Subject: Stepper motor with pinion for our indexing table

We build small indexing tables that run without position feedback. We need a stepper motor with a pinion on its front shaft, 20,000 a year.

It must make 200 steps a turn and run at 300 rpm. Our two-phase chopper drive (24 to 48 V) expects four windings of 1.16 ohm, within a tenth. The motor must hold 1.06 N m unipolar at 2.9 A a winding, and 1.3 N m bipolar at 2.05 A with the halves in series. The table stands at full current for hours in air at 40 °C. The motor bolts to an aluminium plate of 200 x 200 x 6 mm.

The mounting face and front shaft follow NEMA 23. The pinion has 22 teeth, module 0.8, 20 degrees. It drives our steel wheel of 110 teeth, 6 mm wide, whose middle runs 18.2 mm in front of the mounting face. The shaft must take 67 N sideways at the pinion and 111 N along its axis, either way.

Behind the mounting face the body has 120 mm, within a 65 mm square. On one side there is 50 mm from the shaft's axis for the leads. A hand knob needs at least 15 mm of free 6.35 mm shaft at the back. The mass limit is 1.3 kg.

The leads must reach at least 120 mm from the body and plug onto nine 1.14 mm square posts at 3.96 mm pitch: eight for the windings, one to earth the case. The rating label must be readable from the side away from the leads. The room is dusty, so we ask for IP40.

You make small motors. We know that your gear hobs are metric, and that the needle of your coil winder is 2 mm wide.

The designer's answer:

**What the table asks of the motor**

- At 1.3 N m the pinion's tooth force is 1,300 / 8.8 / cos 20° = 157 N. That exceeds the stated 67 N, so 157 N sizes the shaft and bearings.
- At 300 rpm the motor makes 1,000 steps a second, which is 250 Hz in the windings.
- Two windings at 2.9 A lose 2 x 2.9² x 1.16 = 19.5 W cold, and about a quarter more once hot. Most of this heat must leave through the mounting face.

**Getting 1.06 N m out of a size 23 body**

| Choice | Options | Result |
|---|---|---|
| Principle | Magnetised ring rotor | 100 poles round 30 mm are 0.94 mm each, too fine to magnetise well |
| | Toothed iron, no magnet | The coils must supply all the flux, as heat |
| | **Toothed iron with magnets (hybrid)** | 50 teeth give 1.8° steps |
| Rotor length | Two magnet sets | Two thirds of the torque, about 0.7 N m |
| | **Three sets** | 108 mm long, about 1.15 kg |
| | Four sets | 21 mm and about 0.3 kg more: 129 mm and over 1.4 kg, both over the limit |
| Housing | One cast body | 1.2° of draft over 71 mm adds 3 mm to the diameter |
| | **Steel tube between two cast bells** | Parallel wall, 56 mm across |

One long magnet set would not do. The magnet's face has 335 mm², and an estimated 0.31 mWb already loads it to 0.92 T. Spread over cups three times as long, that flux would leave the teeth weak.

The stator has eight poles of five teeth. Neighbouring poles stand 45° apart, or 6.25 rotor teeth, which gives the quarter-tooth step. Each winding has 20 turns on each of four poles. Holding 1.06 N m takes a flux swing of 1.06 / (√2 x 50 x 80 x 2.9) = 0.065 mWb a pole, 28% of the 0.23 mWb that the three sets send out and back through it. I estimate 1.03 to 1.08 N m unipolar and 1.31 bipolar, still to be tested.

**Rotor**

Each set is an Alnico ring, 24 x 12.2 x 11 mm, between two toothed steel cups. The cup's bore has two flats a quarter tooth from its teeth. Turned round, the same cup stands half a tooth off, so one part serves both poles. The shaft is non-magnetic, since a magnetic one would short-circuit the magnets. Aluminium rings, 3 mm long, separate the sets.

**Keeping a 0.075 mm air gap**

The rotor is 30.00 mm and the bore 30.15 mm. With tolerances the gap is at least 0.070 mm. I estimate that seats, run-out, heat, magnetic pull and shaft bow take 0.068 mm if all are at their worst together, and about 0.04 mm as they scatter. A 0.05 mm gap could therefore rub. Three measures hold the error down:

- The bells' spigots are 0.02 mm tight in the shell, so they have no play.
- The shell's recesses and stator bore are ground on one axis.
- The stator's own bore is finished after pressing, from those recesses.

**Shaft, bearings and pinion**

The bearings are 608s, 85 mm apart. The pinion's middle overhangs the front one by 24.7 mm, so that bearing carries 157 x (1 + 24.7/85) = 203 N, against a dynamic rating near 3.3 kN. Where the shaft's 6.34 mm end begins to swell, bending gives 157 x 18.9 / 25 = 119 MPa before notch effect. A 3 mm blend radius keeps that effect small. At the pin's cross hole, bending gives 157 x 5.6 / 8.3 = 106 MPa, which the notch about doubles; fatigue there is still to be worked out.

The front bearing stands on a shoulder. A wave spring pushes the rear one forward with about 37 N and takes up heat growth.

The pinion is cross-pinned. At 1.3 N m each of the pin's two shear planes takes 1,300 / 6.34 = 205 N, or 74 MPa on the slotted pin's 2.76 mm². Flank stress against the 110-tooth wheel is about 690 MPa, so the pinion is hardened. The wheel bears the same, so its hardness must be known.

**Windings and leads**

Two 0.5 mm wires are wound together in place. The way between neighbouring coils' guards is 2.6 mm, for the 2 mm needle. A mean turn of 156.5 mm makes 3.13 m a pole, and four poles give 4 x 3.13 x 0.0175 / 0.196 = 1.12 ohm, about 1.14 with the leads.

The eight leads are stapled to a disc, soldered to the coil ends and covered by a second disc. They leave through a grommet, with a cable tie behind it to take the pull. The earth lead joins them outside, from a screw on a bare flat of the rear bell. All nine run through a sleeve to an insulation-displacement plug.

**Pieces at 20,000 a year**

| Piece | Material | Process and what it asks |
|---|---|---|
| Shell | Steel S235 | Turned tube, ground inside, painted |
| Front and rear bells | Aluminium A380 | Die cast with draft; fits turned |
| Rear cover | Aluminium A380 | Die cast, used as cast |
| 120 stator sheets | M400-50A | Stamped; channels for weld seams |
| Two end forms | PA6-GF30 | Moulded in two-plate moulds |
| Eight slot liners | PET | Profile cut to length |
| Coils | Copper | Wound in place, varnished |
| Two discs | Fibre card | Die cut |
| Shaft | Stainless 303 | Turned, milled, drilled, ground |
| Six rotor cups | Steel S235 | Turned, broached, hobbed, ground |
| Two spacers | Aluminium 6061-T6 | Turned |
| Pinion | Stainless 420 | Turned, hobbed, hardened, bore ground |
| Rating label | PET | Die cut |

Bought: magnets, bearings, wave spring, shim, spring pin, screws, lock washer, staples, push nuts, grommet, tie, terminal, sleeve, plug and earth label.

**Assembly, and why the motor stays closed**

1. Weld the stack, press it into the shell against its step, and finish the bore.
2. Fit front end form, liners and rear end form; wind and varnish.
3. Fit the stapled disc, solder, and add cover disc, push nuts, grommet and tie.
4. Press on the rear bell, whose open notch slides over the grommet.
5. Lay in spring and shim, insert the finished rotor, press on the front bell and tighten three long screws. A key on each end form clocks its bell before the spigot enters.
6. Magnetise all three sets with one pulse. This works because they all point the same way.
7. Fit cover, pinion, earth terminal, labels, sleeve and plug.

Taking the rotor out would weaken the Alnico, so a repaired motor must be magnetised again. The pinion can be changed from outside.

**Check against the brief**

| Target | Verdict |
|---|---|
| 200 steps a turn | Met |
| 1.06 and 1.3 N m holding | To be tested; the low estimate, 1.03, falls short, so a stronger magnet grade must be worked out before release |
| 300 rpm | To be tested; back-voltage is about 8 V unipolar and 16 V bipolar, and the windings' inductance adds to it |
| 1.16 ohm within a tenth | Met, about 1.14 |
| NEMA 23 face and shaft | Met: 47.14 mm hole pitch, 38.1 mm pilot, 6.34 mm shaft |
| Pinion to suit the wheel | Met at nominal preload: the 4.8 mm face lies 0.6 mm inside the wheel's edges. Where the preload is low, rearward thrust can shift it further and narrow the contact |
| 67 N sideways | Met for the bearings, sized at 157 N; the shaft awaits the sum for its pin hole; that the rotor stays clear of the stator is to be tested |
| 111 N along the axis | Carried, but rearward thrust above the spring's preload moves the shaft 0.45 mm at nominal sizes, and more where the preload is low. The front bearing must be held both ways, which isn't in the model yet |
| 120 mm long, 65 mm square | Met: 108.1 mm over screw heads, 57.2 mm |
| 50 mm on the lead side | Met, about 45 mm |
| 15 mm of rear shaft | Met, 16.9 mm past the screw heads |
| 1.3 kg | Met, about 1.15 kg |
| Leads 120 mm | Met, about 150 mm |
| Full current at 40 °C | To be tested; windings estimated at 93 °C on the plate. The case's heat beside the hand knob is not yet known and needs a sum |
| Earthed case, nine posts | Met |
| Label readable | Met, opposite the leads |
| IP40 | To be tested; shaft gaps are 0.33 mm front, 0.43 mm rear, under IP40's 1 mm. Dust can still enter; whether that is allowed is a question for the buyer |

Three weak spots also remain. The air gap has almost no reserve in the worst case, so the bearing seats need tighter bands. The preload may lie anywhere from about 11 to 43 N, until shims are matched to each motor. While stepping, the motor carries at most an estimated 0.75 N m unipolar, not its holding torque; we must ask for the table's load and inertia.

design.py (build123d, millimetres) builds the pieces and their assembly, and ends with product, the parts list, where each made piece names the folder of its shop programs. Part 1 of 2:

FILE: design.py
import math
from functools import cache

from build123d import *


# Every round piece has its z along the shaft. Names that end in _X are places along the shaft,
# from the flange face. Angles round the shaft count from the lead exit toward the top.

# Front bell: NEMA 23 face
FLANGE, FLANGE_T, FLANGE_CORNER = 57.2, 4.8, 3
MOUNT_PITCH, MOUNT_HOLE, MOUNT_SINK = 47.14, 5.1, 5.5
PILOT_D, PILOT_H = 38.1, 1.6
GROOVE_OD, GROOVE_ID, GROOVE_DEPTH, NOSE_H = 31, 25, 0.8, 0.5
SHAFT_HOLE = 7
SHAFT_SINK = 8.4  # clears the shaft's blend
WEB_T, PAD_D, PAD_H = 3.5, 8.4, 5
AXIS_HEIGHT = FLANGE / 2

# Shell, and what both bells share
SHELL_D, SHELL_X, REAR_X = 56, 12, 83
SHELL_L = REAR_X - SHELL_X
SHELL_BORE, RECESS_D, RECESS_L, SHELL_RAMP, SHELL_EDGE = 53.4, 54, 2.5, 0.6, 0.15
STOP_BORE = 52.8  # the step against which the stack is pressed
SPIGOT_D, SPIGOT_L, BELL_BORE = RECESS_D + 0.02, 2.2, 51.6  # a light press, which centres the bells without play
HUB_D, HUB_RELIEF_D, HUB_RELIEF = 27.5, 17.5, 0.9
CHANNEL_D, SPIGOT_GAP = 3, 4.8  # ways for the case screws along the walls
KEY_W, KEY_R, KEY_REACH = 2.4, 26.2, 2  # each end form's key clocks a bell before its spigot enters
KEY_WAY_W, KEY_WAY_R, KEY_WAY_L = KEY_W + 0.1, KEY_R + 0.3, KEY_REACH + 0.6
DRAFT_OUT, DRAFT_IN, CAST_FILLET, STOCK = 1.2, 3, 0.8, 0.4
LEAD_IN = 0.3
SEAT_POSITION, PILOT_POSITION = 0.02, 0.05  # how true bearing seats and pilot run to the spigots
PRELOAD_BAND = 0.05  # plus or minus, on each length that sets the wave spring's height

# Rear bell and cover
REAR_D, COVER_X, END_X = 57.2, 98, 106
REAR_L, COVER_L = COVER_X - REAR_X, END_X - COVER_X
REAR_FLOOR, BOSS_D, BOSS_H = 2.5, 6, 5
FUNNEL_D, FUNNEL_DEPTH = 3.4, 0.6  # leads each case screw into its thread
REGISTER_D, REGISTER_H = 26, 2  # centres the cover
NOTCH_W = 8
COVER_D, COVER_EDGE = 56, 0.8
COVER_WALL, COVER_BOSS_D, COVER_HOLE, COVER_PLAY = 2, 6.8, 3, 0.15
EARTH_ANGLE, EARTH_X, TERMINAL_SWING = 38, 93.8, 10
EARTH_FLAT_R, EARTH_FLAT_W = 27.9, 6
EARTH_PAD_R, EARTH_PAD_W, EARTH_PAD_H = 22.8, 6.5, 7.2

# Screws: ISO 7045 as (thread, length, head diameter, head height)
CASE_SCREW, COVER_SCREW, EARTH_SCREW = (2.5, 95, 5, 2.1), (2.5, 12, 5, 2.1), (3, 6, 5.6, 2.4)
LOCK_D, LOCK_BORE, LOCK_T, LOCK_TEETH = 6, 3.2, 0.4, 6  # DIN 6797 A under the earth screw
CASE_R, CASE_ANGLES = 25, (22.5, 157.5, 247.5)
CASE_HOLE, CASE_SINK_D, CASE_SINK = 2.9, 6, 2.4
COVER_R, COVER_ANGLES = 23.5, (90, 270)

# Stator. (u, v) is a place along a pole's axis and beside it
POLES, POLE_TEETH, POLE_TOOTH_PITCH = 8, 5, 7.5
POLE_PITCH = 360 / POLES
SHEET_T, SHEETS, STACK_X = 0.5, 120, 17.5  # the stack is gauged to length within half a sheet
STACK_L = SHEETS * SHEET_T
STACK_END_X = STACK_X + STACK_L
ROTOR_D, AIR_GAP, TOOTH_W, TOOTH_H = 30, 0.075, 0.8, 0.9
STATOR_D, STATOR_BORE = SHELL_BORE + 0.03, ROTOR_D + 2 * AIR_GAP  # pressed into the shell
NECK_W, SHOE_U, SHOE_V, SLOT_BACK_U = 4.5, 17, 5.35, 22.4  # the shoe's square back carries the coil's layers
SLOT_FILLET, SLOT_BACK_FILLET, SHOE_EDGE = 0.7, 8, 0.25
SCREW_NOTCH, WELD_W, WELD_DEPTH, WELD_SEAMS = 3.2, 2.5, 0.4, 4
LINER_T = 0.5
LINER_V, LINER_LAP = 5.5, 1.8  # it covers the shoes to their tips, and runs on into both end forms
LINER_L = STACK_L + 2 * LINER_LAP

# Windings, end forms and connections
FORM_D, FORM_BASE, FORM_WALL, FORM_DRAFT, FORM_PLAY = 52.4, 2, 1.4, 0.6, 0.1
GATE_FLAT_R = 25.4  # a flat on the rim keeps the gate's stub clear of the shell
MAGNET_WIRE, WIRE_PITCH, COIL_LANES, COIL_LAYERS = 0.5, 0.55, 4, 5  # 20 turns of two wires
COIL_BUILD = MAGNET_WIRE + WIRE_PITCH * (COIL_LAYERS - 1)
COIL_RIDE = 0.35  # how far a wire rides up where it crosses another
COIL_U, WALL_U = SHOE_U + LINER_T, SLOT_BACK_U - LINER_T  # the winding lies between these
WIRE_US = (COIL_U + MAGNET_WIRE / 2, COIL_U + MAGNET_WIRE / 2 + WIRE_PITCH)  # two wires wound together
CROSSOVER_R = 18.1  # the innermost of four lanes in which the wires run from pole to pole
COIL_CORE = NECK_W + 2 * LINER_T
COIL_TOP_X = STACK_END_X + FORM_BASE + COIL_CORE / 2 + COIL_BUILD
FRONT_FORM_H, REAR_FORM_H = 11, 7.6
CHEEK_U, NEEDLE_GAP = 15.8, 2.6  # the way between the cheeks for a winding needle 2 wide
POCKET_L, POCKET_W, POCKET_DEPTH = 3.4, 2, 3.2  # cores each pole's cover
PEG_D, PEG_L, PEG_ANGLES = 3.1, 2.5, (112.5, 292.5)
REAR_KEY_ANGLE, FRONT_KEY_ANGLE = PEG_ANGLES
POST_R, POST_ANGLES, POST_D, POST_L = 23, (67.5, 202.5, 292.5), 1.8, 4.8  # on the wall behind poles, outside the needle's reach
PILLAR_R, PILLAR_W, PILLAR_H = 24.6, 3.6, 10.5
START_GROOVE_W, START_GROOVE_DEPTH = 1.5, 0.65  # lets a coil's two starts out from under its turns
DISC_D, DISC_BORE, DISC_T, DISC_HOLE, DISC_NOTCH = 50, 29, 0.8, 2, 4.4
DISC_EXIT_W, DISC_EXIT_R, DISC_RELIEF_R, DISC_RELIEF_W = 12.4, 17.5, 21.6, 10
WIRE_SLOT_W, WIRE_SLOT_R, WIRE_SLOT_MOUTH = 1, 20, 5
WIRE_SLOTS = (52, 86, 116, 142, -52, -86, -142, -176)  # phase B above, phase A below
STAPLE_WIRE, STAPLE_HOLE, STAPLE_R, STAPLE_SETBACK, STAPLE_BEND = 0.5, 0.6, 20.5, 11, 0.35
STAPLE_ANGLES = [a - math.copysign(STAPLE_SETBACK, a) for a in WIRE_SLOTS]
PUSH_NUT_D, PUSH_NUT_T, PUSH_NUT_H, PUSH_NUT_BITE = 4.2, 0.2, 0.7, 0.1
LEAD_D = 1.3  # 22 AWG, cross-linked insulation for 125 C
LEAD_GRIP = 0.05  # a staple only keeps its lead in place; the tie behind the grommet takes the pull
BUNDLE_R = LEAD_D / 2 / math.sin(math.pi / (len(WIRE_SLOTS) - 1))  # seven leads round the eighth
BUNDLE_D = round(2 * BUNDLE_R + LEAD_D, 1)
STAPLE_SPAN = LEAD_D + STAPLE_WIRE
DISC_GAP = STAPLE_SPAN - LEAD_GRIP
DISC_X = STACK_END_X + PILLAR_H
COVER_DISC_X = DISC_X + DISC_T + DISC_GAP
EXIT_X = 89

# Rotor
SHAFT_END_D, SHAFT_FRONT_X, SHAFT_REAR_X = 6.34, -20.6, 125  # NEMA 23: 6.337 to 6.350
BEARING_BORE, BEARING_D, BEARING_W, INNER_RING_D, OUTER_RING_BORE = 8, 22, 7, 12.5, 13  # 608-2Z with C3 clearance
BALL_CIRCLE, BALL_D = 15, 4
JOURNAL_D, BEARING_SEAT_D = BEARING_BORE + 0.004, BEARING_D + 0.01  # the middles of k5 and of a close sliding fit for the outer rings
FRONT_BEARING_X, REAR_BEARING_X = 3, 88
BLEND_L, BLEND_R, SHOULDER_FILLET = 1.5, 3, 0.3  # from the shaft's ends to its journals, and on to its shoulders
COLLAR_D, COLLAR_L = 14, 2  # the stop for the first cup
CUP_BORE, CUP_FLATS, CUP_PILOT = 12, 10.4, 10.2
ROTOR_SEAT_D, SHAFT_FLATS = CUP_BORE - 0.03, CUP_FLATS - 0.02  # the cups slide on, are clocked by two flats, and are bonded
ROTOR_SETS, ROTOR_TEETH, ROTOR_MODULE, ROTOR_SHIFT, ROTOR_BACKLASH = 3, 50, 0.6, -0.25, 0.04
CUP_PHASE = 90 / ROTOR_TEETH  # a quarter tooth from the flats, so that a cup turned round stands half a tooth off
CUP_L, CUP_WEB, CUP_RECESS_D = 8.3, 3.5, 24.8
SPACER_L, SPACER_D, SPACER_BORE = 3, 24, 12.1
SET_PITCH = (STACK_L + SPACER_L) / ROTOR_SETS
SET_L = SET_PITCH - SPACER_L
MAGNET_D, MAGNET_BORE, MAGNET_L = 24, 12.2, SET_L - 2 * CUP_WEB
SHIM_D, SHIM_BORE, SHIM_T = 21.9, 16, 0.3
WAVE_D, WAVE_BORE, WAVE_T, WAVE_H, WAVES, WAVE_PRESS = 21.8, 15.8, 0.25, 0.7, 3, 0.2
WAVE_X = REAR_BEARING_X + BEARING_W + SHIM_T
FRONT_HUB_X, REAR_HUB_X = FRONT_BEARING_X + BEARING_W + 0.5, REAR_BEARING_X - 0.5

PINION_TEETH, PINION_MODULE, PINION_BACKLASH, PRESSURE_ANGLE = 22, 0.8, 0.08, 20
PINION_D = PINION_MODULE * (PINION_TEETH + 2)
PINION_FACE, PINION_L, PINION_HUB_D, PINION_BORE = 4.8, 11, 12.7, 6.35
PIN_D, PIN_L, PIN_BORE, PIN_FROM_END, PIN_ANGLE = 2.5, 12, 1.6, 8, 130
PINION_PHASE = 10  # from the pin to the next gap between teeth

# Labels, grommet, earth terminal, sleeve and plug
LABEL_X, LABEL_W, LABEL_ARC, LABEL_ANGLE, LABEL_T, LABEL_CORNER = 41, 23.5, 104, 176, 0.15, 1.5
EARTH_LABEL_X, EARTH_LABEL_ANGLE, EARTH_LABEL_D = 88, 56, 7
GROMMET_D, GROMMET_LIP = 11, 1.4
TIE_R, TIE_W, TIE_T, TIE_HEAD = 23, 2.5, 1, 3.6  # round the leads, behind the grommet
TAG_D, TAG_HOLE, TAG_T, TAG_NECK = 5.6, 3.2, 0.75, 4.4
BARREL_D, BARREL_FROM, BARREL_L, BARREL_LIFT = 3.4, 7, 4.5, 2.2
BOOT_D, BOOT_L = 5, 10
SLEEVE_WALL = 0.5
SLEEVE_ROWS = (  # middle, width, thickness, lean of the width toward the motor
    ((78, 33, 42), 19, 6, 30),
    ((53, 36, 44.5), 19, 6, 32),
    ((28, 38, 46), 19, 6, 36),
    ((6, 38, 46), 19, 5.5, 45),
    ((-13, 34, 40.5), 17, 7.5, 48),
    ((-32, 25.5, 30), 15.5, 13, 45),
)
PLUG_WAYS, PLUG_PITCH, PLUG_W, PLUG_H, PLUG_HEAD = 9, 3.96, 9, 17.5, 5.5  # for 1.14 mm posts at 3.96 mm
PLUG_BODY, PLUG_SLOT, PLUG_SLOT_DEPTH, PLUG_CONTACT_Y = (2.4, 7.6), 2.4, 3.6, 5.2
PLUG_SEAM, PLUG_SEAM_DEPTH, PLUG_SCALLOP = 0.3, 0.2, 1.4
PLUG_CORNER, PLUG_ROW, PLUG_WIRE_SIDE = (-43.3, 18, 0), (0.15, -0.79, 0.59), (-0.23, 0.55, 0.8)


def rise(depth, angle):
    """How far a wall with that draft moves over that depth."""
    return depth * math.tan(math.radians(angle))


def polar(r, angle):
    return r * math.cos(math.radians(angle)), r * math.sin(math.radians(angle))


def around(r, angles, z=0):
    """Places on a circle, each with its x pointing outward."""
    return [Rot(0, 0, a) * Pos(r, 0, z) for a in angles]


def outline(corners, plane=Plane.XY):
    """A closed outline through corners (x, y) or (x, y, radius)."""
    with BuildSketch() as sketch:
        with BuildLine():
            Polyline(*[c[:2] for c in corners], close=True)
        make_face()
        for x, y, radius in (c for c in corners if len(c) == 3):
            fillet(sketch.vertices().sort_by_distance((x, y, 0))[0], radius)
    face = sketch.face()
    return plane * (face if face.normal_at().Z > 0 else -face)


def section(corners):
    """Half the section of a round piece, through corners (r, z) or (r, z, radius)."""
    return outline(corners, Plane.XZ)


def tube_section(bore, outside, z0, z1, edge=0):
    """Half the section of a ring, with all four edges chamfered by edge."""
    a, b = bore / 2, outside / 2
    if not edge:
        return section([(a, z0), (b, z0), (b, z1), (a, z1)])
    return section([(a + edge, z0), (b - edge, z0), (b, z0 + edge), (b, z1 - edge),
                    (b - edge, z1), (a + edge, z1), (a, z1 - edge), (a, z0 + edge)])


def involute_outline(module, teeth, tip_d, shift, backlash):
    """Hobbed teeth, with a gap on +x."""
    pressure = math.radians(PRESSURE_ANGLE)
    pitch_r = module * teeth / 2
    base_r, root_r, tip_r = pitch_r * math.cos(pressure), pitch_r + module * (shift - 1.25), tip_d / 2
    thickness = module * (math.pi / 2 + 2 * shift * math.tan(pressure)) - backlash

    def half_tooth(r):
        roll = math.acos(min(base_r / r, 1))
        return math.degrees(thickness / 2 / pitch_r + math.tan(pressure) - pressure - math.tan(roll) + roll)

    foot_r, pitch = root_r + 0.3 * module, 360 / teeth
    flank = (foot_r, (foot_r + tip_r) / 2, tip_r)
    with BuildSketch() as sketch:
        with BuildLine():
            for middle in (pitch * (k + 0.5) for k in range(teeth)):
                up = [polar(r, middle - half_tooth(r)) for r in flank]
                down = [polar(r, middle + half_tooth(r)) for r in reversed(flank)]
                ThreePointArc(*up)
                ThreePointArc(up[-1], polar(tip_r, middle), down[0])
                ThreePointArc(*down)
                ThreePointArc(down[-1], polar(root_r, middle + pitch / 2), polar(foot_r, middle + pitch - half_tooth(foot_r)))
        make_face()
    return sketch.face()


FROM_BASE = (Align.CENTER, Align.CENTER, Align.MIN)
FROM_TOP = (Align.CENTER, Align.CENTER, Align.MAX)
TURNED_ROUND = Rot(180, 0, 0)
OUTWARD = Rot(0, 90, 0)


# ---------------------------------------------------------------- housing

def boss(d, height):
    """A drafted boss that stands on z = 0, with a fillet at its root and a rounded top."""
    root = d / 2 + rise(height, 2 * DRAFT_IN)
    with BuildPart() as shape:
        revolve(section([(0, -1), (root + 1, -1), (root + 1, 0), (root, 0, CAST_FILLET), (d / 2, height, 0.5), (0, height)]), Axis.Z)
    return shape.part


@cache
def front_bell_room():
    """The hollow between the front bell's hub and its wall."""
    mouth = SHELL_X + SPIGOT_L
    hub_root = HUB_D / 2 + rise(FRONT_HUB_X - WEB_T, DRAFT_IN)
    wall_root = BELL_BORE / 2 - rise(mouth - WEB_T, DRAFT_IN)
    with BuildPart() as room:
        revolve(section([(0, FRONT_HUB_X), (HUB_D / 2, FRONT_HUB_X, 0.5), (hub_root, WEB_T, CAST_FILLET),
                         (wall_root, WEB_T, CAST_FILLET), (BELL_BORE / 2, mouth), (0, mouth)]), Axis.Z)
        with Locations(*around(CASE_R, CASE_ANGLES, WEB_T)):
            add(boss(PAD_D, PAD_H - WEB_T), mode=Mode.SUBTRACT)
        pad_edges = room.edges().filter_by_position(Axis.Z, PAD_H - 0.01, PAD_H + 0.01)
        fillet([e for e in pad_edges if abs(math.hypot((e @ 0.5).X, (e @ 0.5).Y) - wall_root) < 0.3], 0.5)  # where the pads meet the wall
        with Locations(*around(CASE_R, CASE_ANGLES, PAD_H)):
            Cone(CHANNEL_D / 2, CHANNEL_D / 2 + rise(mouth - PAD_H, DRAFT_IN), mouth - PAD_H, align=FROM_BASE)
    return room.part


def spigot_gaps(z, way, key_angle):
    """Tapered gaps in a spigot for the case screws and the end form's key, whose way runs on into the wall.
    z is the shoulder, and way the spigot's direction."""
    lean = rise(SPIGOT_L + 1, DRAFT_IN)
    with BuildPart() as gaps:
        for angle, half in [(a, SPIGOT_GAP / 2) for a in CASE_ANGLES] + [(key_angle, KEY_WAY_W / 2 + rise(KEY_WAY_L, DRAFT_IN))]:
            side = [(-half, z), (half, z), (half + lean, z + way * (SPIGOT_L + 1)), (-half - lean, z + way * (SPIGOT_L + 1))]
            extrude(Rot(0, 0, angle) * outline(side, Plane.YZ.offset(CASE_R - 1)), amount=5)
        with BuildSketch(Plane.XY.offset(z - way * KEY_WAY_L)):
            with Locations(*around(KEY_WAY_R, [key_angle])):
                Rectangle(2, KEY_WAY_W, align=(Align.MAX, Align.CENTER))
        extrude(amount=way * KEY_WAY_L, taper=-DRAFT_IN)
    return gaps.part


@cache
def front_bell_casting():
    """As it leaves the die: stock on flange face, pilot, spigot, bearing seat and shaft hole."""
    mouth, parting = SHELL_X + SPIGOT_L, FLANGE_T / 2
    seat_r, relief_z = BEARING_D / 2 - STOCK, FRONT_BEARING_X - HUB_RELIEF
    with BuildPart() as bell:
        with BuildSketch(Plane.XY.offset(parting)) as square:
            RectangleRounded(FLANGE, FLANGE, FLANGE_CORNER)
        extrude(amount=mouth - parting, taper=2 * DRAFT_OUT)
        # barrel and spigot; the barrel's root fillet runs out on the flange's sides
        revolve(section([(0, 0), (FLANGE, 0), (FLANGE, FLANGE_T), (SHELL_D / 2 + rise(SHELL_X - FLANGE_T, DRAFT_OUT), FLANGE_T, CAST_FILLET),
                         (SHELL_D / 2, SHELL_X + STOCK), (SPIGOT_D / 2 + STOCK + 0.1, SHELL_X + STOCK), (SPIGOT_D / 2 + STOCK, mouth), (0, mouth)]),
                Axis.Z, mode=Mode.INTERSECT)
        # front half of the flange, and the pilot
        extrude(square.sketch, amount=-parting - STOCK, taper=2 * DRAFT_OUT)
        revolve(section([(0, -PILOT_H), (PILOT_D / 2 + STOCK, -PILOT_H), (PILOT_D / 2 + STOCK + 0.2, 0), (0, 0)]), Axis.Z)
        # groove and low boss inside the pilot
        revolve(section([(0, -PILOT_H), (GROOVE_OD / 2, -PILOT_H), (GROOVE_OD / 2 - 0.3, GROOVE_DEPTH, CAST_FILLET),
                         (GROOVE_ID / 2 + 0.2, GROOVE_DEPTH, 0.6), (GROOVE_ID / 2, -NOSE_H, 0.3), (0, -NOSE_H)]), Axis.Z, mode=Mode.SUBTRACT)
        add(front_bell_room(), mode=Mode.SUBTRACT)
        add(spigot_gaps(SHELL_X, 1, FRONT_KEY_ANGLE), mode=Mode.SUBTRACT)
        # cored bearing seat and shaft hole
        revolve(section([(0, FRONT_HUB_X), (seat_r, FRONT_HUB_X), (seat_r - 0.4, FRONT_BEARING_X + STOCK, 0.4),
                         (HUB_RELIEF_D / 2 + 0.2, FRONT_BEARING_X + STOCK), (HUB_RELIEF_D / 2, relief_z, 0.4),
                         (SHAFT_HOLE / 2 - STOCK, relief_z), (SHAFT_HOLE / 2 - STOCK - 0.3, -NOSE_H), (0, -NOSE_H)]), Axis.Z, mode=Mode.SUBTRACT)
        # cored counterbores for the case screws
        with Locations(*around(CASE_R, CASE_ANGLES, CASE_SINK)):
            Cone(CASE_SINK_D / 2 + 0.15, CASE_SINK_D / 2 - 0.15, CASE_SINK + STOCK, align=FROM_TOP, mode=Mode.SUBTRACT)
    return bell.part


def make_front_bell():
    """Die-cast flange with pilot and bearing hub; z = 0 is the flange face."""
    mouth, far, seat_r = SHELL_X + SPIGOT_L, FLANGE, BEARING_SEAT_D / 2
    with BuildPart() as bell:
        add(front_bell_casting())
        # turned: flange face and pilot, shoulder and spigot, bearing seat and shaft hole
        revolve(section([(far, 0), (PILOT_D / 2, 0), (PILOT_D / 2, LEAD_IN - PILOT_H), (PILOT_D / 2 - LEAD_IN, -PILOT_H), (far, -PILOT_H)]),
                Axis.Z, mode=Mode.SUBTRACT)
        revolve(section([(far, SHELL_X), (SPIGOT_D / 2, SHELL_X), (SPIGOT_D / 2, mouth - LEAD_IN), (SPIGOT_D / 2 - LEAD_IN, mouth), (far, mouth)]),
                Axis.Z, mode=Mode.SUBTRACT)
        revolve(section([(0, FRONT_BEARING_X), (seat_r, FRONT_BEARING_X), (seat_r, FRONT_HUB_X - LEAD_IN), (seat_r + LEAD_IN, FRONT_HUB_X), (0, FRONT_HUB_X)]),
                Axis.Z, mode=Mode.SUBTRACT)
        with Locations((0, 0, FRONT_BEARING_X - HUB_RELIEF)):
            CounterSinkHole(SHAFT_HOLE / 2, SHAFT_SINK / 2, counter_sink_angle=90)
        with Locations(*around(CASE_R, CASE_ANGLES)):
            Hole(CASE_HOLE / 2)
        with Locations(Rot(180, 0, 0)), GridLocations(MOUNT_PITCH, MOUNT_PITCH, 2, 2):
            CounterSinkHole(MOUNT_HOLE / 2, MOUNT_SINK / 2, counter_sink_angle=90)
    return bell.part


def make_shell():
    """Steel tube round the stator, with a step for the stack, and recessed at both ends for the bells' spigots; z = 0 is its front end."""
    outside, bore, stop, recess, edge = SHELL_D / 2, SHELL_BORE / 2, STOP_BORE / 2, RECESS_D / 2, SHELL_EDGE
    end = [(recess, RECESS_L), (recess, LEAD_IN), (recess + LEAD_IN, 0), (outside - edge, 0), (outside, edge)]
    inside = [(bore, SHELL_L - RECESS_L - SHELL_RAMP), (bore, STACK_X - SHELL_X), (stop, STACK_X - SHELL_X), (stop, RECESS_L + SHELL_RAMP)]
    with BuildPart() as shell:
        revolve(section(end + [(r, SHELL_L - z) for r, z in reversed(end)] + inside), Axis.Z)
    return shell.part


def lead_notch_outline(bottom):
    """The U-shaped notch for the grommet, seen from outside, from bottom up to its round end."""
    middle = EXIT_X - REAR_X
    wide = NOTCH_W / 2 + rise(middle - bottom, DRAFT_IN)
    top = middle + NOTCH_W / 2
    narrow = NOTCH_W / 2 - rise(NOTCH_W / 2, DRAFT_IN)
    return outline([(-wide, bottom), (wide, bottom), (narrow, top, NOTCH_W / 2 - 0.3), (-narrow, top, NOTCH_W / 2 - 0.3)], Plane.YZ.offset(DISC_EXIT_R))


@cache
def rear_bell_room():
    """The hollow between the rear bell's hub and its wall, less the screw bosses and the earth pad."""
    floor, hub_top, boss_top = REAR_L - REAR_FLOOR, REAR_HUB_X - REAR_X, REAR_L - BOSS_H
    hub_root = HUB_D / 2 + rise(floor - hub_top, DRAFT_IN)
    wall_root = BELL_BORE / 2 - rise(floor + SPIGOT_L, DRAFT_IN - 0.5)
    with BuildPart() as room:
        revolve(section([(0, hub_top), (HUB_D / 2, hub_top, 0.5), (hub_root, floor, CAST_FILLET),
                         (wall_root, floor, CAST_FILLET), (BELL_BORE / 2, -SPIGOT_L), (0, -SPIGOT_L)]), Axis.Z)
        with Locations(*around(CASE_R, CASE_ANGLES, floor), *around(COVER_R, COVER_ANGLES, floor)):
            add(TURNED_ROUND * boss(BOSS_D, floor - boss_top), mode=Mode.SUBTRACT)
        with BuildSketch(Plane.XY.offset(REAR_L - EARTH_PAD_H)):
            with Locations(*around(EARTH_PAD_R + EARTH_PAD_W / 2, [EARTH_ANGLE])):
                RectangleRounded(EARTH_PAD_W, EARTH_PAD_W, 1)
        extrude(amount=EARTH_PAD_H, taper=-DRAFT_IN, mode=Mode.SUBTRACT)
        with Locations(*around(CASE_R, CASE_ANGLES, boss_top)):
            Cone(FUNNEL_D / 2 + rise(boss_top + SPIGOT_L, DRAFT_IN), FUNNEL_D / 2, boss_top + SPIGOT_L, align=FROM_TOP)
            Cone(FUNNEL_D / 2, FUNNEL_D / 2 - FUNNEL_DEPTH, FUNNEL_DEPTH, align=FROM_BASE)
    return room.part


@cache
def rear_bell_casting():
    """As it leaves the die: stock on spigot, shoulder, bearing seat and shaft hole."""
    hub_top, seat_floor, nose = REAR_HUB_X - REAR_X, WAVE_X + WAVE_H - REAR_X, REAR_L + REGISTER_H
    seat_r, relief_z = BEARING_D / 2 - STOCK, seat_floor + HUB_RELIEF
    with BuildPart() as bell:
        revolve(section([(0, -SPIGOT_L), (SPIGOT_D / 2 + STOCK, -SPIGOT_L), (SPIGOT_D / 2 + STOCK + 0.1, -STOCK), (REAR_D / 2 - 0.1, -STOCK),
                         (REAR_D / 2, 0), (REAR_D / 2 - rise(REAR_L, DRAFT_OUT), REAR_L, 0.3), (REGISTER_D / 2, REAR_L, 0.4),
                         (REGISTER_D / 2 - rise(REGISTER_H, DRAFT_IN), nose, 0.5), (0, nose)]), Axis.Z)
        add(rear_bell_room(), mode=Mode.SUBTRACT)
        add(spigot_gaps(0, -1, REAR_KEY_ANGLE), mode=Mode.SUBTRACT)
        extrude(lead_notch_outline(-SPIGOT_L), amount=REAR_D / 2, mode=Mode.SUBTRACT)
        # cored bearing seat and shaft hole
        revolve(section([(0, hub_top), (seat_r, hub_top), (seat_r - 0.4, seat_floor - STOCK, 0.4),
                         (WAVE_BORE / 2 - 0.5, seat_floor - STOCK), (WAVE_BORE / 2 - 0.7, relief_z, 0.4),
                         (SHAFT_HOLE / 2 - STOCK, relief_z), (SHAFT_HOLE / 2 - STOCK - 0.3, nose), (0, nose)]), Axis.Z, mode=Mode.SUBTRACT)
    return bell.part


def make_rear_bell():
    """Die-cast cup with bearing hub, lead notch and earth point; z = 0 is the shoulder that meets the shell."""
    hub_top, seat_floor, far, seat_r = REAR_HUB_X - REAR_X, WAVE_X + WAVE_H - REAR_X, REAR_D, BEARING_SEAT_D / 2
    with BuildPart() as bell:
        add(rear_bell_casting())
        # turned: shoulder and spigot, bearing seat and shaft hole
        revolve(section([(far, 0), (SPIGOT_D / 2, 0), (SPIGOT_D / 2, LEAD_IN - SPIGOT_L), (SPIGOT_D / 2 - LEAD_IN, -SPIGOT_L), (far, -SPIGOT_L)]),
                Axis.Z, mode=Mode.SUBTRACT)
        revolve(section([(0, seat_floor), (seat_r, seat_floor), (seat_r, hub_top + LEAD_IN), (seat_r + LEAD_IN, hub_top), (0, hub_top)]),
                Axis.Z, mode=Mode.SUBTRACT)
        Hole(SHAFT_HOLE / 2)
        # tapped M2.5 for the case and cover screws
        with Locations(*around(CASE_R, CASE_ANGLES, REAR_L), *around(COVER_R, COVER_ANGLES, REAR_L)):
            Hole(CASE_SCREW[0] / 2, depth=BOSS_H)
        # bare flat and tapped hole M3 for the earth terminal
        with Locations(Rot(0, 0, EARTH_ANGLE) * Pos(EARTH_FLAT_R, 0, EARTH_X - REAR_X) * Rot(0, 90, 0)):
            Box(EARTH_FLAT_W, REAR_D / 2, 2, align=FROM_BASE, mode=Mode.SUBTRACT)
            Hole(EARTH_SCREW[0] / 2, depth=EARTH_SCREW[1])
    return bell.part


@cache
def rear_cover_room():
    """The hollow of the cover, less its locating ring and screw bosses."""
    floor, wall = COVER_L - COVER_WALL, COVER_D / 2 - COVER_WALL
    ring, lean = REGISTER_D / 2 + COVER_PLAY, rise(COVER_L - COVER_WALL, DRAFT_IN + 1)
    with BuildPart() as room:
        revolve(section([(0, 0), (wall, 0), (wall - lean, floor, CAST_FILLET), (ring + COVER_WALL + lean - 0.4, floor, CAST_FILLET),
                         (ring + COVER_WALL - 0.4, LEAD_IN + 0.1, 0.3), (ring, LEAD_IN + 0.1, 0.4), (ring - lean, floor, CAST_FILLET), (0, floor)]), Axis.Z)
        with Locations(*around(COVER_R, COVER_ANGLES, floor)):
            add(TURNED_ROUND * boss(COVER_BOSS_D, floor), mode=Mode.SUBTRACT)
    return room.part


def make_rear_cover():
    with BuildPart() as cover:
        revolve(section([(0, 0), (COVER_D / 2, 0), (COVER_D / 2 - rise(COVER_L, 1.5 * DRAFT_OUT), COVER_L, COVER_EDGE), (0, COVER_L)]), Axis.Z)
        add(rear_cover_room(), mode=Mode.SUBTRACT)
        with Locations((0, 0, COVER_L)):
            Cone(SHAFT_HOLE / 2 + 0.35, SHAFT_HOLE / 2 + 0.1, COVER_WALL, align=FROM_TOP, mode=Mode.SUBTRACT)
        with Locations(*around(COVER_R, COVER_ANGLES)):
            Cone(COVER_HOLE / 2 + rise(COVER_L, DRAFT_IN), COVER_HOLE / 2, COVER_L, align=FROM_BASE, mode=Mode.SUBTRACT)
    return cover.part


# ---------------------------------------------------------------- stator

POLE_ANGLES = [POLE_PITCH * (k + 0.5) for k in range(POLES)]
SLOT_ANGLES = [POLE_PITCH * k for k in range(POLES)]
GROOVE_ANGLES = [pole + POLE_TOOTH_PITCH * (k + 1 - POLE_TEETH / 2) for pole in POLE_ANGLES for k in range(POLE_TEETH - 1)]
GROOVE_W = math.radians(POLE_TOOTH_PITCH) * STATOR_BORE / 2 - TOOTH_W


def beside_pole(u, v):
    """The place (u, v) of the pole that lies above the slot on +x."""
    c, s = polar(1, POLE_PITCH / 2)
    return u * c + v * s, u * s - v * c


def mirrored(upper, middle):
    """The corners of an outline that is symmetric about x, from its upper half and its middle corner."""
    return upper + [middle] + [(x, -y, *radius) for x, y, *radius in reversed(upper)]


def slot_wall(tip_v, inset=0):
    """Corners of a winding slot from one shoe to the next, ending tip_v beside the poles' axes, and moved into the slot by inset."""
    shoe, neck, back = SHOE_U + inset, NECK_W / 2 + inset, SLOT_BACK_U - inset
    middle = (back / math.cos(math.pi / POLES), 0, SLOT_BACK_FILLET - inset)
    return mirrored([beside_pole(shoe, tip_v), (*beside_pole(shoe, neck), SLOT_FILLET - inset), (*beside_pole(back, neck), SLOT_FILLET - inset)], middle)


def slot_corners(reach=0.5):
    """A whole slot, with its mouth carried on into the bore by reach."""
    last_tooth = POLE_TOOTH_PITCH * (POLE_TEETH - 1) / 2
    r = STATOR_BORE / 2 - reach
    x, y = beside_pole(*polar(r, last_tooth + math.degrees(TOOTH_W / STATOR_BORE)))
    upper_tip, *wall, lower_tip = slot_wall(SHOE_V)
    return [(x, y), (*upper_tip, SHOE_EDGE), *wall, (*lower_tip, SHOE_EDGE), (x, -y)]


def stator_grooves():
    """The round-bottomed gaps between the teeth of all poles."""
    with BuildSketch() as grooves:
        with Locations(*around(STATOR_BORE / 2, GROOVE_ANGLES)):
            SlotOverall(2 * TOOTH_H, GROOVE_W)
    return grooves.sketch


def stator_rim(d):
    """A notch behind each pole, for screws and pegs, and channels for the weld seams."""
    with BuildSketch() as rim:
        Circle(d / 2)
        with Locations(*around(CASE_R + SCREW_NOTCH / 2, POLE_ANGLES)):
            SlotCenterToCenter(SCREW_NOTCH, SCREW_NOTCH, mode=Mode.SUBTRACT)
        with PolarLocations(STATOR_D / 2, WELD_SEAMS):
            RectangleRounded(2 * WELD_DEPTH, WELD_W, 0.25, mode=Mode.SUBTRACT)
    return rim.sketch


def make_stator_lamination():
    """Eight poles of five teeth."""
    with BuildPart() as sheet:
        with BuildSketch():
            add(stator_rim(STATOR_D))
            Circle(STATOR_BORE / 2, mode=Mode.SUBTRACT)
            add(stator_grooves(), mode=Mode.SUBTRACT)
            with PolarLocations(0, POLES):
                add(outline(slot_corners()), mode=Mode.SUBTRACT)
        extrude(amount=SHEET_T)
    return sheet.part


def liner_outline():
    return outline(slot_wall(LINER_V) + slot_wall(LINER_V, LINER_T)[::-1])


def make_slot_liner():
    """Polyester channel of the slot's section, which stands out of the stack at both ends."""
    with BuildPart() as liner:
        extrude(liner_outline(), amount=LINER_L)
    return liner.part


def octagon(flat):
    """An outline parallel to the backs of the slots, flat from the axis."""
    return outline([(*polar(flat / math.cos(math.pi / POLES), a), SLOT_BACK_FILLET + flat - SLOT_BACK_U) for a in SLOT_ANGLES])


def cheek_v(u):
    """How far a cheek reaches beside its pole's axis at u, so that the needle's way stays free."""
    c, s = polar(1, POLE_PITCH / 2)
    return (u * s - NEEDLE_GAP / 2) / c


@cache
def form_pockets():
    """The hollows under the poles' covers."""
    with BuildPart() as pockets:
        with BuildSketch():
            with Locations(*around((COIL_U + WALL_U) / 2, POLE_ANGLES)):
                RectangleRounded(POCKET_L, POCKET_W, 0.5)
        extrude(amount=POCKET_DEPTH, taper=2 * FORM_DRAFT)
    return pockets.part


def end_form(height, ribs):
    """What both winding end forms share; z = 0 lies on the stack. ribs: (angle, outer radius, width, height) of its key and pillars."""
    top, outer_u = Pos(0, 0, FORM_BASE), WALL_U + FORM_WALL
    slot = slot_wall(cheek_v(SHOE_U - FORM_PLAY), -FORM_PLAY)
    cheek = [(u, side * cheek_v(u), 0.3) for u, side in ((CHEEK_U, -1), (COIL_U, -1), (COIL_U, 1), (CHEEK_U, 1))]
    with BuildPart() as form:
        # the outer wall with its ribs; the needle sweeps all that lies inside it
        loft([top * octagon(outer_u), Pos(0, 0, height) * octagon(outer_u - rise(height - FORM_BASE, FORM_DRAFT))])
        for angle, r, width, rib_h in ribs:
            with BuildSketch(Plane.XY.offset(FORM_BASE)):
                with Locations(*around(r, [angle])):
                    RectangleRounded(r - COIL_U, width, 0.5, align=(Align.MAX, Align.CENTER))
            extrude(amount=rib_h - FORM_BASE, taper=FORM_DRAFT)
        loft([top * octagon(WALL_U), Pos(0, 0, FRONT_FORM_H) * octagon(WALL_U + rise(FRONT_FORM_H - FORM_BASE, FORM_DRAFT))], mode=Mode.SUBTRACT)
        # base of the stack's section, which the liners enter, with a flat for the gate and notches for the case screws
        with BuildSketch():
            Circle(FORM_D / 2)
            with Locations((GATE_FLAT_R, 0)):
                Rectangle(FORM_D, FORM_D, align=(Align.MIN, Align.CENTER), mode=Mode.SUBTRACT)
            RegularPolygon(CHEEK_U, POLES, major_radius=False, mode=Mode.SUBTRACT)
            with PolarLocations(0, POLES):
                add(outline([(ROTOR_D / 2, NEEDLE_GAP / 2), *slot, (ROTOR_D / 2, -NEEDLE_GAP / 2)]), mode=Mode.SUBTRACT)
            with Locations(*around(CASE_R + SCREW_NOTCH / 2, CASE_ANGLES)):
                SlotCenterToCenter(SCREW_NOTCH, SCREW_NOTCH, mode=Mode.SUBTRACT)
        extrude(amount=FORM_BASE)
        # a crowned cover on each pole, and the cheek that keeps its coil out of the bore
        for angle in POLE_ANGLES:
            with BuildSketch(Plane((*polar(SHOE_U, angle), FORM_BASE), x_dir=polar(1, angle + 90), z_dir=polar(1, angle))):
                Circle(COIL_CORE / 2)
                split(bisect_by=Plane.XZ, keep=Keep.BOTTOM)
            extrude(amount=SLOT_BACK_U - SHOE_U)
            extrude(top * Rot(0, 0, angle) * outline(cheek), amount=height - FORM_BASE, taper=FORM_DRAFT)
        add(form_pockets(), mode=Mode.SUBTRACT)
        # pegs that clock it in two free notches of the stack
        with BuildSketch():
            with Locations(*around(CASE_R - 0.05, PEG_ANGLES)):
                Circle(PEG_D / 2)
            Circle(FORM_D / 2, mode=Mode.INTERSECT)
        extrude(amount=-PEG_L, taper=DRAFT_IN)
    return form.part


def make_front_end_form():
    """The taller one, since the wires change lane and layer at this end."""
    with BuildPart() as form:
        add(end_form(FRONT_FORM_H, [(POLE_PITCH - FRONT_KEY_ANGLE, KEY_R, KEY_W, STACK_X - SHELL_X + KEY_REACH)]))
    return form.part


def make_rear_end_form():
    """With a groove up each cheek for the coil's starts, and three unevenly spaced posts, so that the discs go on one way only."""
    key, pillars = (REAR_KEY_ANGLE, KEY_R, KEY_W, REAR_X - STACK_END_X + KEY_REACH), [(a, PILLAR_R, PILLAR_W, PILLAR_H) for a in POST_ANGLES]
    with BuildPart() as form:
        add(end_form(REAR_FORM_H, [key, *pillars]))
        with BuildSketch(Plane.XY.offset(REAR_FORM_H)):
            with Locations(*around(COIL_U, POLE_ANGLES)):
                RectangleRounded(2 * START_GROOVE_DEPTH, START_GROOVE_W, 0.3)
        extrude(amount=FORM_BASE + COIL_CORE / 2 - 0.2 - REAR_FORM_H, taper=FORM_DRAFT, mode=Mode.SUBTRACT)
        with Locations(*around(POST_R, POST_ANGLES, PILLAR_H)):
            Cylinder(POST_D / 2, POST_L, align=FROM_BASE)
        chamfer(form.faces().sort_by(Axis.Z)[-3:].edges(), LEAD_IN)
    return form.part


def coil_turns():
    """For each turn: place along the pole and radius as it runs to the front, the same as it comes back,
    and how far it runs past the front crown to ride over the turns beneath."""
    lanes = [2 * WIRE_PITCH * k for k in range(COIL_LANES)]
    places = [(x, (COIL_CORE + MAGNET_WIRE) / 2 + layer * WIRE_PITCH, layer)
              for layer in range(COIL_LAYERS + 1) for x in (lanes[::-1] if layer % 2 else lanes)][:COIL_LANES * COIL_LAYERS + 1]
    return [(x, r, next_x, next_r, COIL_RIDE * (layer + next_layer)) for (x, r, layer), (next_x, next_r, next_layer) in zip(places, places[1:])]


@cache
def make_coil():
    """One of the two wires that are wound together round a pole along x; z = 0 is the middle of the stack.
    It starts and finishes at +z, and changes lane and layer at -z."""
    end, turns = STACK_L / 2 + FORM_BASE, coil_turns()
    with BuildPart() as coil:
        with BuildLine() as wire:
            for k, (x, out, next_x, back, ride) in enumerate(turns, 1):
                Line((x, out, end), (x, out, -end - ride))
                TangentArc((x, out, -end - ride), (next_x, -back, -end - ride), tangent=(0, 0, -1))
                Line((next_x, -back, -end - ride), (next_x, -back, end))
                if k < len(turns):
                    TangentArc((next_x, -back, end), (next_x, back, end), tangent=(0, 0, 1))
        with BuildSketch(Plane.XY.offset(end)):
            with Locations(turns[0][:2]):
                Circle(MAGNET_WIRE / 2)
        sweep(path=wire.wire())
    return coil.part


def make_reverse_coil():
    """Wound the other way round, for every second pole of a phase."""
    with BuildPart() as coil:
        add(make_coil())
        mirror(about=Plane.XZ, mode=Mode.REPLACE)
    return coil.part


def disc_outline():
    """What both discs share: hub opening, post holes, screw notches and the bay for the leads."""
    with BuildSketch() as disc:
        Circle(DISC_D / 2)
        Circle(DISC_BORE / 2, mode=Mode.SUBTRACT)
        with Locations(*around(POST_R, POST_ANGLES)):
            Circle(DISC_HOLE / 2, mode=Mode.SUBTRACT)
        with Locations(*around(CASE_R, CASE_ANGLES)):
            Circle(DISC_NOTCH / 2, mode=Mode.SUBTRACT)
        with Locations((DISC_EXIT_R + DISC_EXIT_W / 2, 0)):
            RectangleRounded(DISC_EXIT_W, DISC_EXIT_W, 2, mode=Mode.SUBTRACT)
    return disc.sketch


def wire_slot_corners():
    """A slot for a coil end, with a mouth that guides the wire in."""
    half, throat, rim = WIRE_SLOT_W / 2, DISC_D / 2 - 2.5, DISC_D / 2 + 0.2
    upper = [(rim, WIRE_SLOT_MOUTH / 2), (throat, half, 2), (WIRE_SLOT_R, half, 0.4)]
    return upper + [(x, -y, *radius) for x, y, *radius in reversed(upper)]


def make_connection_disc():
    """Fibre disc that carries the stapled leads and their joints with the coil ends."""
    with BuildPart() as disc:
        with BuildSketch():
            add(disc_outline())
            with Locations(*around(0, WIRE_SLOTS)):
                add(outline(wire_slot_corners()), mode=Mode.SUBTRACT)
            with Locations(*around(STAPLE_R, STAPLE_ANGLES)), GridLocations(STAPLE_SPAN, 0, 2, 1):
                Circle(STAPLE_HOLE / 2, mode=Mode.SUBTRACT)
        extrude(amount=DISC_T)
    return disc.part


def make_cover_disc():
    """Fibre disc between the joints and the rear bell, cut back round the bell's earth pad."""
    with BuildPart() as disc:
        with BuildSketch():
            add(disc_outline())
            with Locations(*around(DISC_RELIEF_R + DISC_RELIEF_W / 2, [EARTH_ANGLE])):
                RectangleRounded(DISC_RELIEF_W, DISC_RELIEF_W, 1, mode=Mode.SUBTRACT)
        extrude(amount=DISC_T)
    return disc.part


def make_staple():
    """Holds one lead, with its legs clinched behind the disc; z = 0 is the disc's face."""
    half, tip, crown, clinch = STAPLE_SPAN / 2, 0.1, DISC_GAP - STAPLE_WIRE / 2, -DISC_T - STAPLE_WIRE / 2 - 0.02
    with BuildPart() as staple:
        with BuildLine(Plane.XZ) as path:
            FilletPolyline((-tip, clinch), (-half, clinch), (-half, crown), (half, crown), (half, clinch), (tip, clinch), radius=STAPLE_BEND)
        with BuildSketch(Plane.YZ.offset(-tip)):
            with Locations((0, clinch)):
                Circle(STAPLE_WIRE / 2)
        sweep(path=path.line)
    return staple.part


def make_push_nut():
    """Sprung fingers, drawn a little into the post on which they bite."""
    bore, foot = POST_D / 2 - PUSH_NUT_BITE, PUSH_NUT_D / 2 - 0.5
    with BuildPart() as nut:
        revolve(section([(PUSH_NUT_D / 2, 0), (PUSH_NUT_D / 2, PUSH_NUT_T), (foot, PUSH_NUT_T), (bore, PUSH_NUT_H),
                         (bore, PUSH_NUT_H - PUSH_NUT_T), (foot, 0)]), Axis.Z)
        with PolarLocations(0, 2, angular_range=180):
            Box(2 * foot - 0.2, 0.4, 2 * PUSH_NUT_H, mode=Mode.SUBTRACT)
    return nut.part


# ---------------------------------------------------------------- rotor

def shaft_corners():
    """The shaft's outline (r, z) from the front tip to the collar's face, and from the rear tip to that face."""
    end, journal, seat, collar = SHAFT_END_D / 2, JOURNAL_D / 2, ROTOR_SEAT_D / 2, COLLAR_D / 2

    def to_shoulder(tip, bearing, way):
        shoulder = bearing + way * BEARING_W
        return [(end - LEAD_IN, tip), (end, tip + way * LEAD_IN), (end, bearing - way * BLEND_L, BLEND_R), (journal, bearing),
                (journal, shoulder, SHOULDER_FILLET), (seat - LEAD_IN, shoulder)]

    return (to_shoulder(SHAFT_FRONT_X, FRONT_BEARING_X, 1) + [(collar, STACK_X - COLLAR_L), (collar, STACK_X)],
            to_shoulder(SHAFT_REAR_X, REAR_BEARING_X + BEARING_W, -1) + [(seat, REAR_BEARING_X - LEAD_IN), (seat, STACK_X)])


def make_shaft():
    """Non-magnetic, with a shoulder for each bearing, and a collar and two flats for the cups; z = 0 is level with the flange face."""
    front, rear = shaft_corners()
    with BuildPart() as shaft:
        revolve(section([(0, SHAFT_FRONT_X), *front, *rear[::-1], (0, SHAFT_REAR_X)]), Axis.Z)
        with Locations(*around(SHAFT_FLATS / 2, (0, 180), STACK_X)):
            Box(COLLAR_D, COLLAR_D, REAR_BEARING_X - STACK_X, align=(Align.MIN, Align.CENTER, Align.MIN), mode=Mode.SUBTRACT)
        with Locations(Pos(0, 0, SHAFT_FRONT_X + PIN_FROM_END) * Rot(0, 90, 0)):
            Hole(PIN_D / 2)
    return shaft.part


def cup_bore():
    """Round, with two flats."""
    with BuildSketch() as bore:
        Circle(CUP_BORE / 2)
        Rectangle(CUP_FLATS, COLLAR_D, rotation=-CUP_PHASE, mode=Mode.INTERSECT)
    return bore.face()


def make_rotor_cup():
    """Soft iron pole piece with 50 teeth, recessed for the magnet; z = 0 is its closed end."""
    mouth, pilot, recess = CUP_BORE / 2 + LEAD_IN, CUP_PILOT / 2, CUP_RECESS_D / 2
    with BuildPart() as cup:
        extrude(involute_outline(ROTOR_MODULE, ROTOR_TEETH, ROTOR_D, ROTOR_SHIFT, ROTOR_BACKLASH), amount=CUP_L)
        revolve(section([(0, 0), (mouth, 0), (pilot, mouth - pilot), (pilot, CUP_WEB - mouth + pilot), (mouth, CUP_WEB), (recess, CUP_WEB, 0.4),
                         (recess, CUP_L - LEAD_IN), (recess + LEAD_IN, CUP_L), (0, CUP_L)]), Axis.Z, mode=Mode.SUBTRACT)
        extrude(cup_bore(), amount=CUP_WEB, mode=Mode.SUBTRACT)
    return cup.part


def make_magnet():
    with BuildPart() as magnet:
        revolve(tube_section(MAGNET_BORE, MAGNET_D, 0, MAGNET_L, LEAD_IN), Axis.Z)
    return magnet.part


def make_spacer():
    """Non-magnetic ring between one set's south cup and the next set's north cup."""
    with BuildPart() as spacer:
        revolve(tube_section(SPACER_BORE, SPACER_D, 0, SPACER_L, LEAD_IN), Axis.Z)
    return spacer.part


def make_bearing_inner_ring():
    with BuildPart() as ring:
        revolve(tube_section(BEARING_BORE, INNER_RING_D, 0, BEARING_W), Axis.Z)
        chamfer(ring.edges().filter_by(GeomType.CIRCLE).group_by(SortBy.RADIUS)[0], LEAD_IN)
        with Locations((0, 0, BEARING_W / 2)):
            Torus(BALL_CIRCLE / 2, BALL_D / 2 + 0.03, mode=Mode.SUBTRACT)
    return ring.part


def make_bearing_outer_ring():
    """With the shields and the row of balls."""
    with BuildPart() as ring:
        revolve(tube_section(OUTER_RING_BORE, BEARING_D, 0, BEARING_W), Axis.Z)
        chamfer(ring.edges().filter_by(GeomType.CIRCLE).group_by(SortBy.RADIUS)[-1], LEAD_IN)
        with Locations((0, 0, BEARING_W / 2)):
            Torus(BALL_CIRCLE / 2, BALL_D / 2)
    return ring.part


def make_shim():
    with BuildPart() as shim:
        revolve(tube_section(SHIM_BORE, SHIM_D, 0, SHIM_T), Axis.Z)
    return shim.part


def make_wave_spring():
    """Three waves, 1.6 high when free; drawn a little into the floor of its seat, on which it presses.
    A thrust over its preload flattens it after 0.45 mm, within its elastic range."""
    swing = (WAVE_H + WAVE_PRESS - WAVE_T) / 2

    def rim(d):
        return Edge.make_spline([(*polar(d / 2, a), swing * (1 + math.cos(math.radians(WAVES * a)))) for a in range(0, 360, 10)], periodic=True)

    with BuildPart() as spring:
        extrude(Face.make_surface_from_curves(rim(WAVE_BORE), rim(WAVE_D)), amount=WAVE_T, dir=(0, 0, 1))
    return spring.part


def make_pinion():
    """Spur pinion with a cross-drilled hub; z = 0 is its outer face."""
    bore, hub, edge = PINION_BORE / 2, PINION_HUB_D / 2, LEAD_IN
    with BuildPart() as pinion:
        extrude(involute_outline(PINION_MODULE, PINION_TEETH, PINION_D, 0, PINION_BACKLASH), amount=PINION_L)
        revolve(section([(bore + edge, 0), (PINION_D / 2 - edge, 0), (PINION_D / 2 + edge, 2 * edge), (PINION_D / 2 + edge, PINION_FACE - 2 * edge),
                         (PINION_D / 2 - edge, PINION_FACE), (hub, PINION_FACE, 0.4), (hub, PINION_L - edge), (hub - edge, PINION_L),
                         (bore + edge, PINION_L), (bore, PINION_L - edge), (bore, edge)]), Axis.Z, mode=Mode.INTERSECT)
        with Locations(Pos(0, 0, PIN_FROM_END) * Rot(0, 0, -PINION_PHASE) * Rot(0, 90, 0)):
            Hole(PIN_D / 2)
    return pinion.part


def make_spring_pin():
    """Slotted, as it sits in its hole."""
    with BuildPart() as pin:
        Cylinder(PIN_D / 2, PIN_L)
        chamfer(pin.edges().filter_by(GeomType.CIRCLE), 0.25)
        Hole(PIN_BORE / 2)
        Box(PIN_D, 0.3, PIN_L, align=(Align.MIN, Align.CENTER, Align.CENTER), mode=Mode.SUBTRACT)
    return pin.part

# ---------------------------------------------------------------- screws, labels and harness

def pan_head_screw(thread, length, head_d, head_h):
    """ISO 7045 with a cross recess; z = 0 is the face under the head."""
    r, point, arm = thread / 2, 0.12 * thread, 0.28 * head_d
    with BuildPart() as screw:
        revolve(section([(0, -length), (r - point, -length), (r, point - length), (r, 0), (head_d / 2, 0),
                         (head_d / 2, 0.8 * head_h, 0.35 * head_h), (0.29 * head_d, head_h), (0, head_h)]), Axis.Z)
        wing = [(-arm, head_h), (-0.3 * arm, 0.3 * head_h), (0.3 * arm, 0.3 * head_h), (arm, head_h)]
        for plane in (Plane.XZ, Plane.YZ):
            extrude(outline(wing, plane), amount=0.12 * thread, both=True, mode=Mode.SUBTRACT)
    return screw.part


def make_case_screw():
    return pan_head_screw(*CASE_SCREW)


def make_cover_screw():
    return pan_head_screw(*COVER_SCREW)


def make_earth_screw():
    return pan_head_screw(*EARTH_SCREW)


def make_lock_washer():
    """Toothed outside, drawn flat as it lies under the tightened screw."""
    with BuildPart() as washer:
        with BuildSketch():
            Circle(LOCK_D / 2)
            Circle(LOCK_BORE / 2, mode=Mode.SUBTRACT)
            with PolarLocations(LOCK_D / 2, LOCK_TEETH):
                Rectangle(1.4, 1.2, mode=Mode.SUBTRACT)
        extrude(amount=LOCK_T)
    return washer.part


def make_rating_label():
    """Self-adhesive film on the shell, centred on +x; its print is left off."""
    with BuildPart() as label:
        revolve(Rot(0, 0, -LABEL_ARC / 2) * tube_section(SHELL_D, SHELL_D + 2 * LABEL_T, -LABEL_W / 2, LABEL_W / 2), Axis.Z, LABEL_ARC)
        fillet(label.edges().sort_by(SortBy.LENGTH)[:4], LABEL_CORNER)
    return label.part


def make_earth_label():
    """Round sticker on the rear bell's tapered wall; its print is left off."""
    z0, z1 = -EARTH_LABEL_D, EARTH_LABEL_D
    r0, r1 = (REAR_D / 2 - rise(EARTH_LABEL_X - REAR_X + z, DRAFT_OUT) for z in (z0, z1))
    with BuildPart() as label:
        with BuildSketch(Plane.YZ):
            Circle(EARTH_LABEL_D / 2)
        extrude(amount=REAR_D)
        revolve(Rot(0, 0, 180) * section([(r0, z0), (r0 + LABEL_T, z0), (r1 + LABEL_T, z1), (r1, z1)]), Axis.Z, mode=Mode.INTERSECT)
    return label.part


def make_grommet():
    """Fills the lead notch down to the shell; drawn as it sits on the rear bell's wall, with its bore stretched round the leads."""
    middle, inside, outside = EXIT_X - REAR_X, BELL_BORE - 0.7, REAR_D
    with BuildPart() as lips:
        with BuildSketch(Plane.YZ):
            with Locations((0, middle)):
                Circle(GROMMET_D / 2)
        extrude(amount=REAR_D)
        revolve(tube_section(inside - 1.4 * GROMMET_LIP, outside + 2 * GROMMET_LIP, 0, REAR_L), Axis.Z, mode=Mode.INTERSECT)
        revolve(tube_section(inside - 0.4, outside, 0, REAR_L), Axis.Z, mode=Mode.SUBTRACT)
    with BuildPart() as grommet:
        extrude(lead_notch_outline(0), amount=REAR_D / 2)
        revolve(tube_section(inside - 0.4, outside, 0, REAR_L), Axis.Z, mode=Mode.INTERSECT)
        add(lips.part)
        with Locations(Pos(0, 0, middle) * Rot(0, 90, 0)):
            Cylinder(BUNDLE_D / 2, REAR_D, align=FROM_BASE, mode=Mode.SUBTRACT)
    return grommet.part


def make_cable_tie():
    """Drawn tight round the eight leads, which run along z, and trimmed; its head is on +x."""
    with BuildPart() as tie:
        Cylinder(BUNDLE_D / 2 + TIE_T, TIE_W)
        Hole(BUNDLE_D / 2)
        with Locations((BUNDLE_D / 2 + 0.1, 0, TIE_W / 2)):
            Box(TIE_HEAD - 0.1, TIE_HEAD, TIE_HEAD, align=(Align.MIN, Align.CENTER, Align.MAX))
    return tie.part


def make_ring_terminal():
    """Tongue and crimp barrel; z = 0 lies on the bell, and the wire comes from +x."""
    with BuildPart() as tag:
        with BuildSketch():
            Circle(TAG_D / 2)
            add(outline([(0, -TAG_D / 2 + 0.1), (BARREL_FROM, -TAG_NECK / 2 + 0.5), (BARREL_FROM, TAG_NECK / 2 - 0.5), (0, TAG_D / 2 - 0.1)]))
            Circle(TAG_HOLE / 2, mode=Mode.SUBTRACT)
        extrude(amount=TAG_T)
        with BuildSketch(Plane.YZ.offset(BARREL_FROM - 1)):
            with Locations((0, BARREL_LIFT)):
                Circle(BARREL_D / 2)
                Circle(LEAD_D / 2 + 0.05, mode=Mode.SUBTRACT)
        extrude(amount=BARREL_L + 1)
    return tag.part


def make_terminal_boot():
    """The terminal's red insulation."""
    with BuildPart() as boot:
        with BuildSketch(Plane.YZ.offset(BARREL_FROM)):
            with Locations((0, BARREL_LIFT)):
                Circle(BOOT_D / 2)
                Circle(BARREL_D / 2, mode=Mode.SUBTRACT)
        extrude(amount=BOOT_L)
        fillet(boot.edges().filter_by(GeomType.CIRCLE).group_by(SortBy.RADIUS)[-1], 0.4)
    return boot.part


def sleeve_planes():
    """A plane across the sleeve at each row, with x along its width."""
    path = Edge.make_spline([row[0] for row in SLEEVE_ROWS])
    planes = []
    for middle, _, _, lean in SLEEVE_ROWS:
        along, up = path.tangent_at(Vector(middle)), Vector(0, *polar(1, 90 + lean))
        planes.append(Plane(middle, x_dir=up - along * up.dot(along), z_dir=along))
    return planes


def make_sleeve():
    """Loose PVC sleeving, drawn as it lies: flattened along the shell, round at the plug."""
    def rings(wall, past):
        planes = sleeve_planes()
        planes[0], planes[-1] = planes[0].offset(-past), planes[-1].offset(past)
        return [Face(Wire([Edge.make_ellipse(w / 2 - wall, t / 2 - wall, plane, a, a + 180) for a in (90, 270)]))
                for plane, (_, w, t, _) in zip(planes, SLEEVE_ROWS)]

    with BuildPart() as sleeve:
        loft(rings(0, 0))
        loft(rings(SLEEVE_WALL, 0.2), mode=Mode.SUBTRACT)
    return sleeve.part


PLUG_WAY_X = [PLUG_PITCH * (k + 0.5) for k in range(PLUG_WAYS)]


def make_plug():
    """Insulation-displacement receptacle: ways along x, wires enter from +y, posts from -z."""
    low, high = PLUG_BODY
    with BuildPart() as plug:
        extrude(outline([(0, 0), (PLUG_W, 0), (PLUG_W, -PLUG_HEAD), (high, -PLUG_HEAD), (high, -PLUG_H), (low + 0.6, -PLUG_H),
                         (low + 0.6, 3.5 - PLUG_H), (low - 0.3, 4.5 - PLUG_H), (low, 6 - PLUG_H), (low, -PLUG_HEAD), (0, -PLUG_HEAD)], Plane.YZ),
                amount=PLUG_WAYS * PLUG_PITCH)
        with Locations(*[(x, 0, 0) for x in PLUG_WAY_X]):
            with Locations((0, 0.8, 0)):  # wire slot, closed at the back
                Box(PLUG_SLOT, PLUG_W - 2, PLUG_SLOT_DEPTH, align=(Align.CENTER, Align.MIN, Align.MAX), mode=Mode.SUBTRACT)
            with Locations((0, PLUG_W, 0)):  # fingers that grip the insulation
                Box(LEAD_D + 0.1, 3, PLUG_SLOT_DEPTH, align=FROM_TOP, mode=Mode.SUBTRACT)
            with Locations((0, PLUG_CONTACT_Y, 0)):  # room for the contact and the post
                Box(PLUG_SLOT, PLUG_SLOT, PLUG_H - 1, align=FROM_TOP, mode=Mode.SUBTRACT)
                Box(1.4, 1.4, PLUG_H, align=FROM_TOP, mode=Mode.SUBTRACT)
        with Locations(*[(x + PLUG_PITCH / 2, 0, 0) for x in PLUG_WAY_X[:-1]]):  # seams between the ways, and scallops between the fingers
            Box(PLUG_SEAM, 2 * PLUG_W, PLUG_SEAM_DEPTH, align=FROM_TOP, mode=Mode.SUBTRACT)
            Box(PLUG_SEAM, 2 * PLUG_SEAM_DEPTH, PLUG_HEAD, align=FROM_TOP, mode=Mode.SUBTRACT)
            with Locations((0, PLUG_W, 0)):
                Cylinder(PLUG_SCALLOP / 2, PLUG_HEAD, align=FROM_TOP, mode=Mode.SUBTRACT)
    return plug.part


def make_plug_contact():
    """Folded channel with the slots that cut into the wire."""
    wall = 0.3
    with BuildPart() as contact:
        with BuildSketch(Plane.XY.offset(-0.2)):
            Rectangle(PLUG_SLOT, PLUG_SLOT)
            with Locations((wall, 0)):
                Rectangle(PLUG_SLOT, PLUG_SLOT - 2 * wall, mode=Mode.SUBTRACT)
        extrude(amount=1.2 - PLUG_H)
        Box(0.5, PLUG_SLOT, PLUG_SLOT_DEPTH, align=FROM_TOP, mode=Mode.SUBTRACT)
    return contact.part
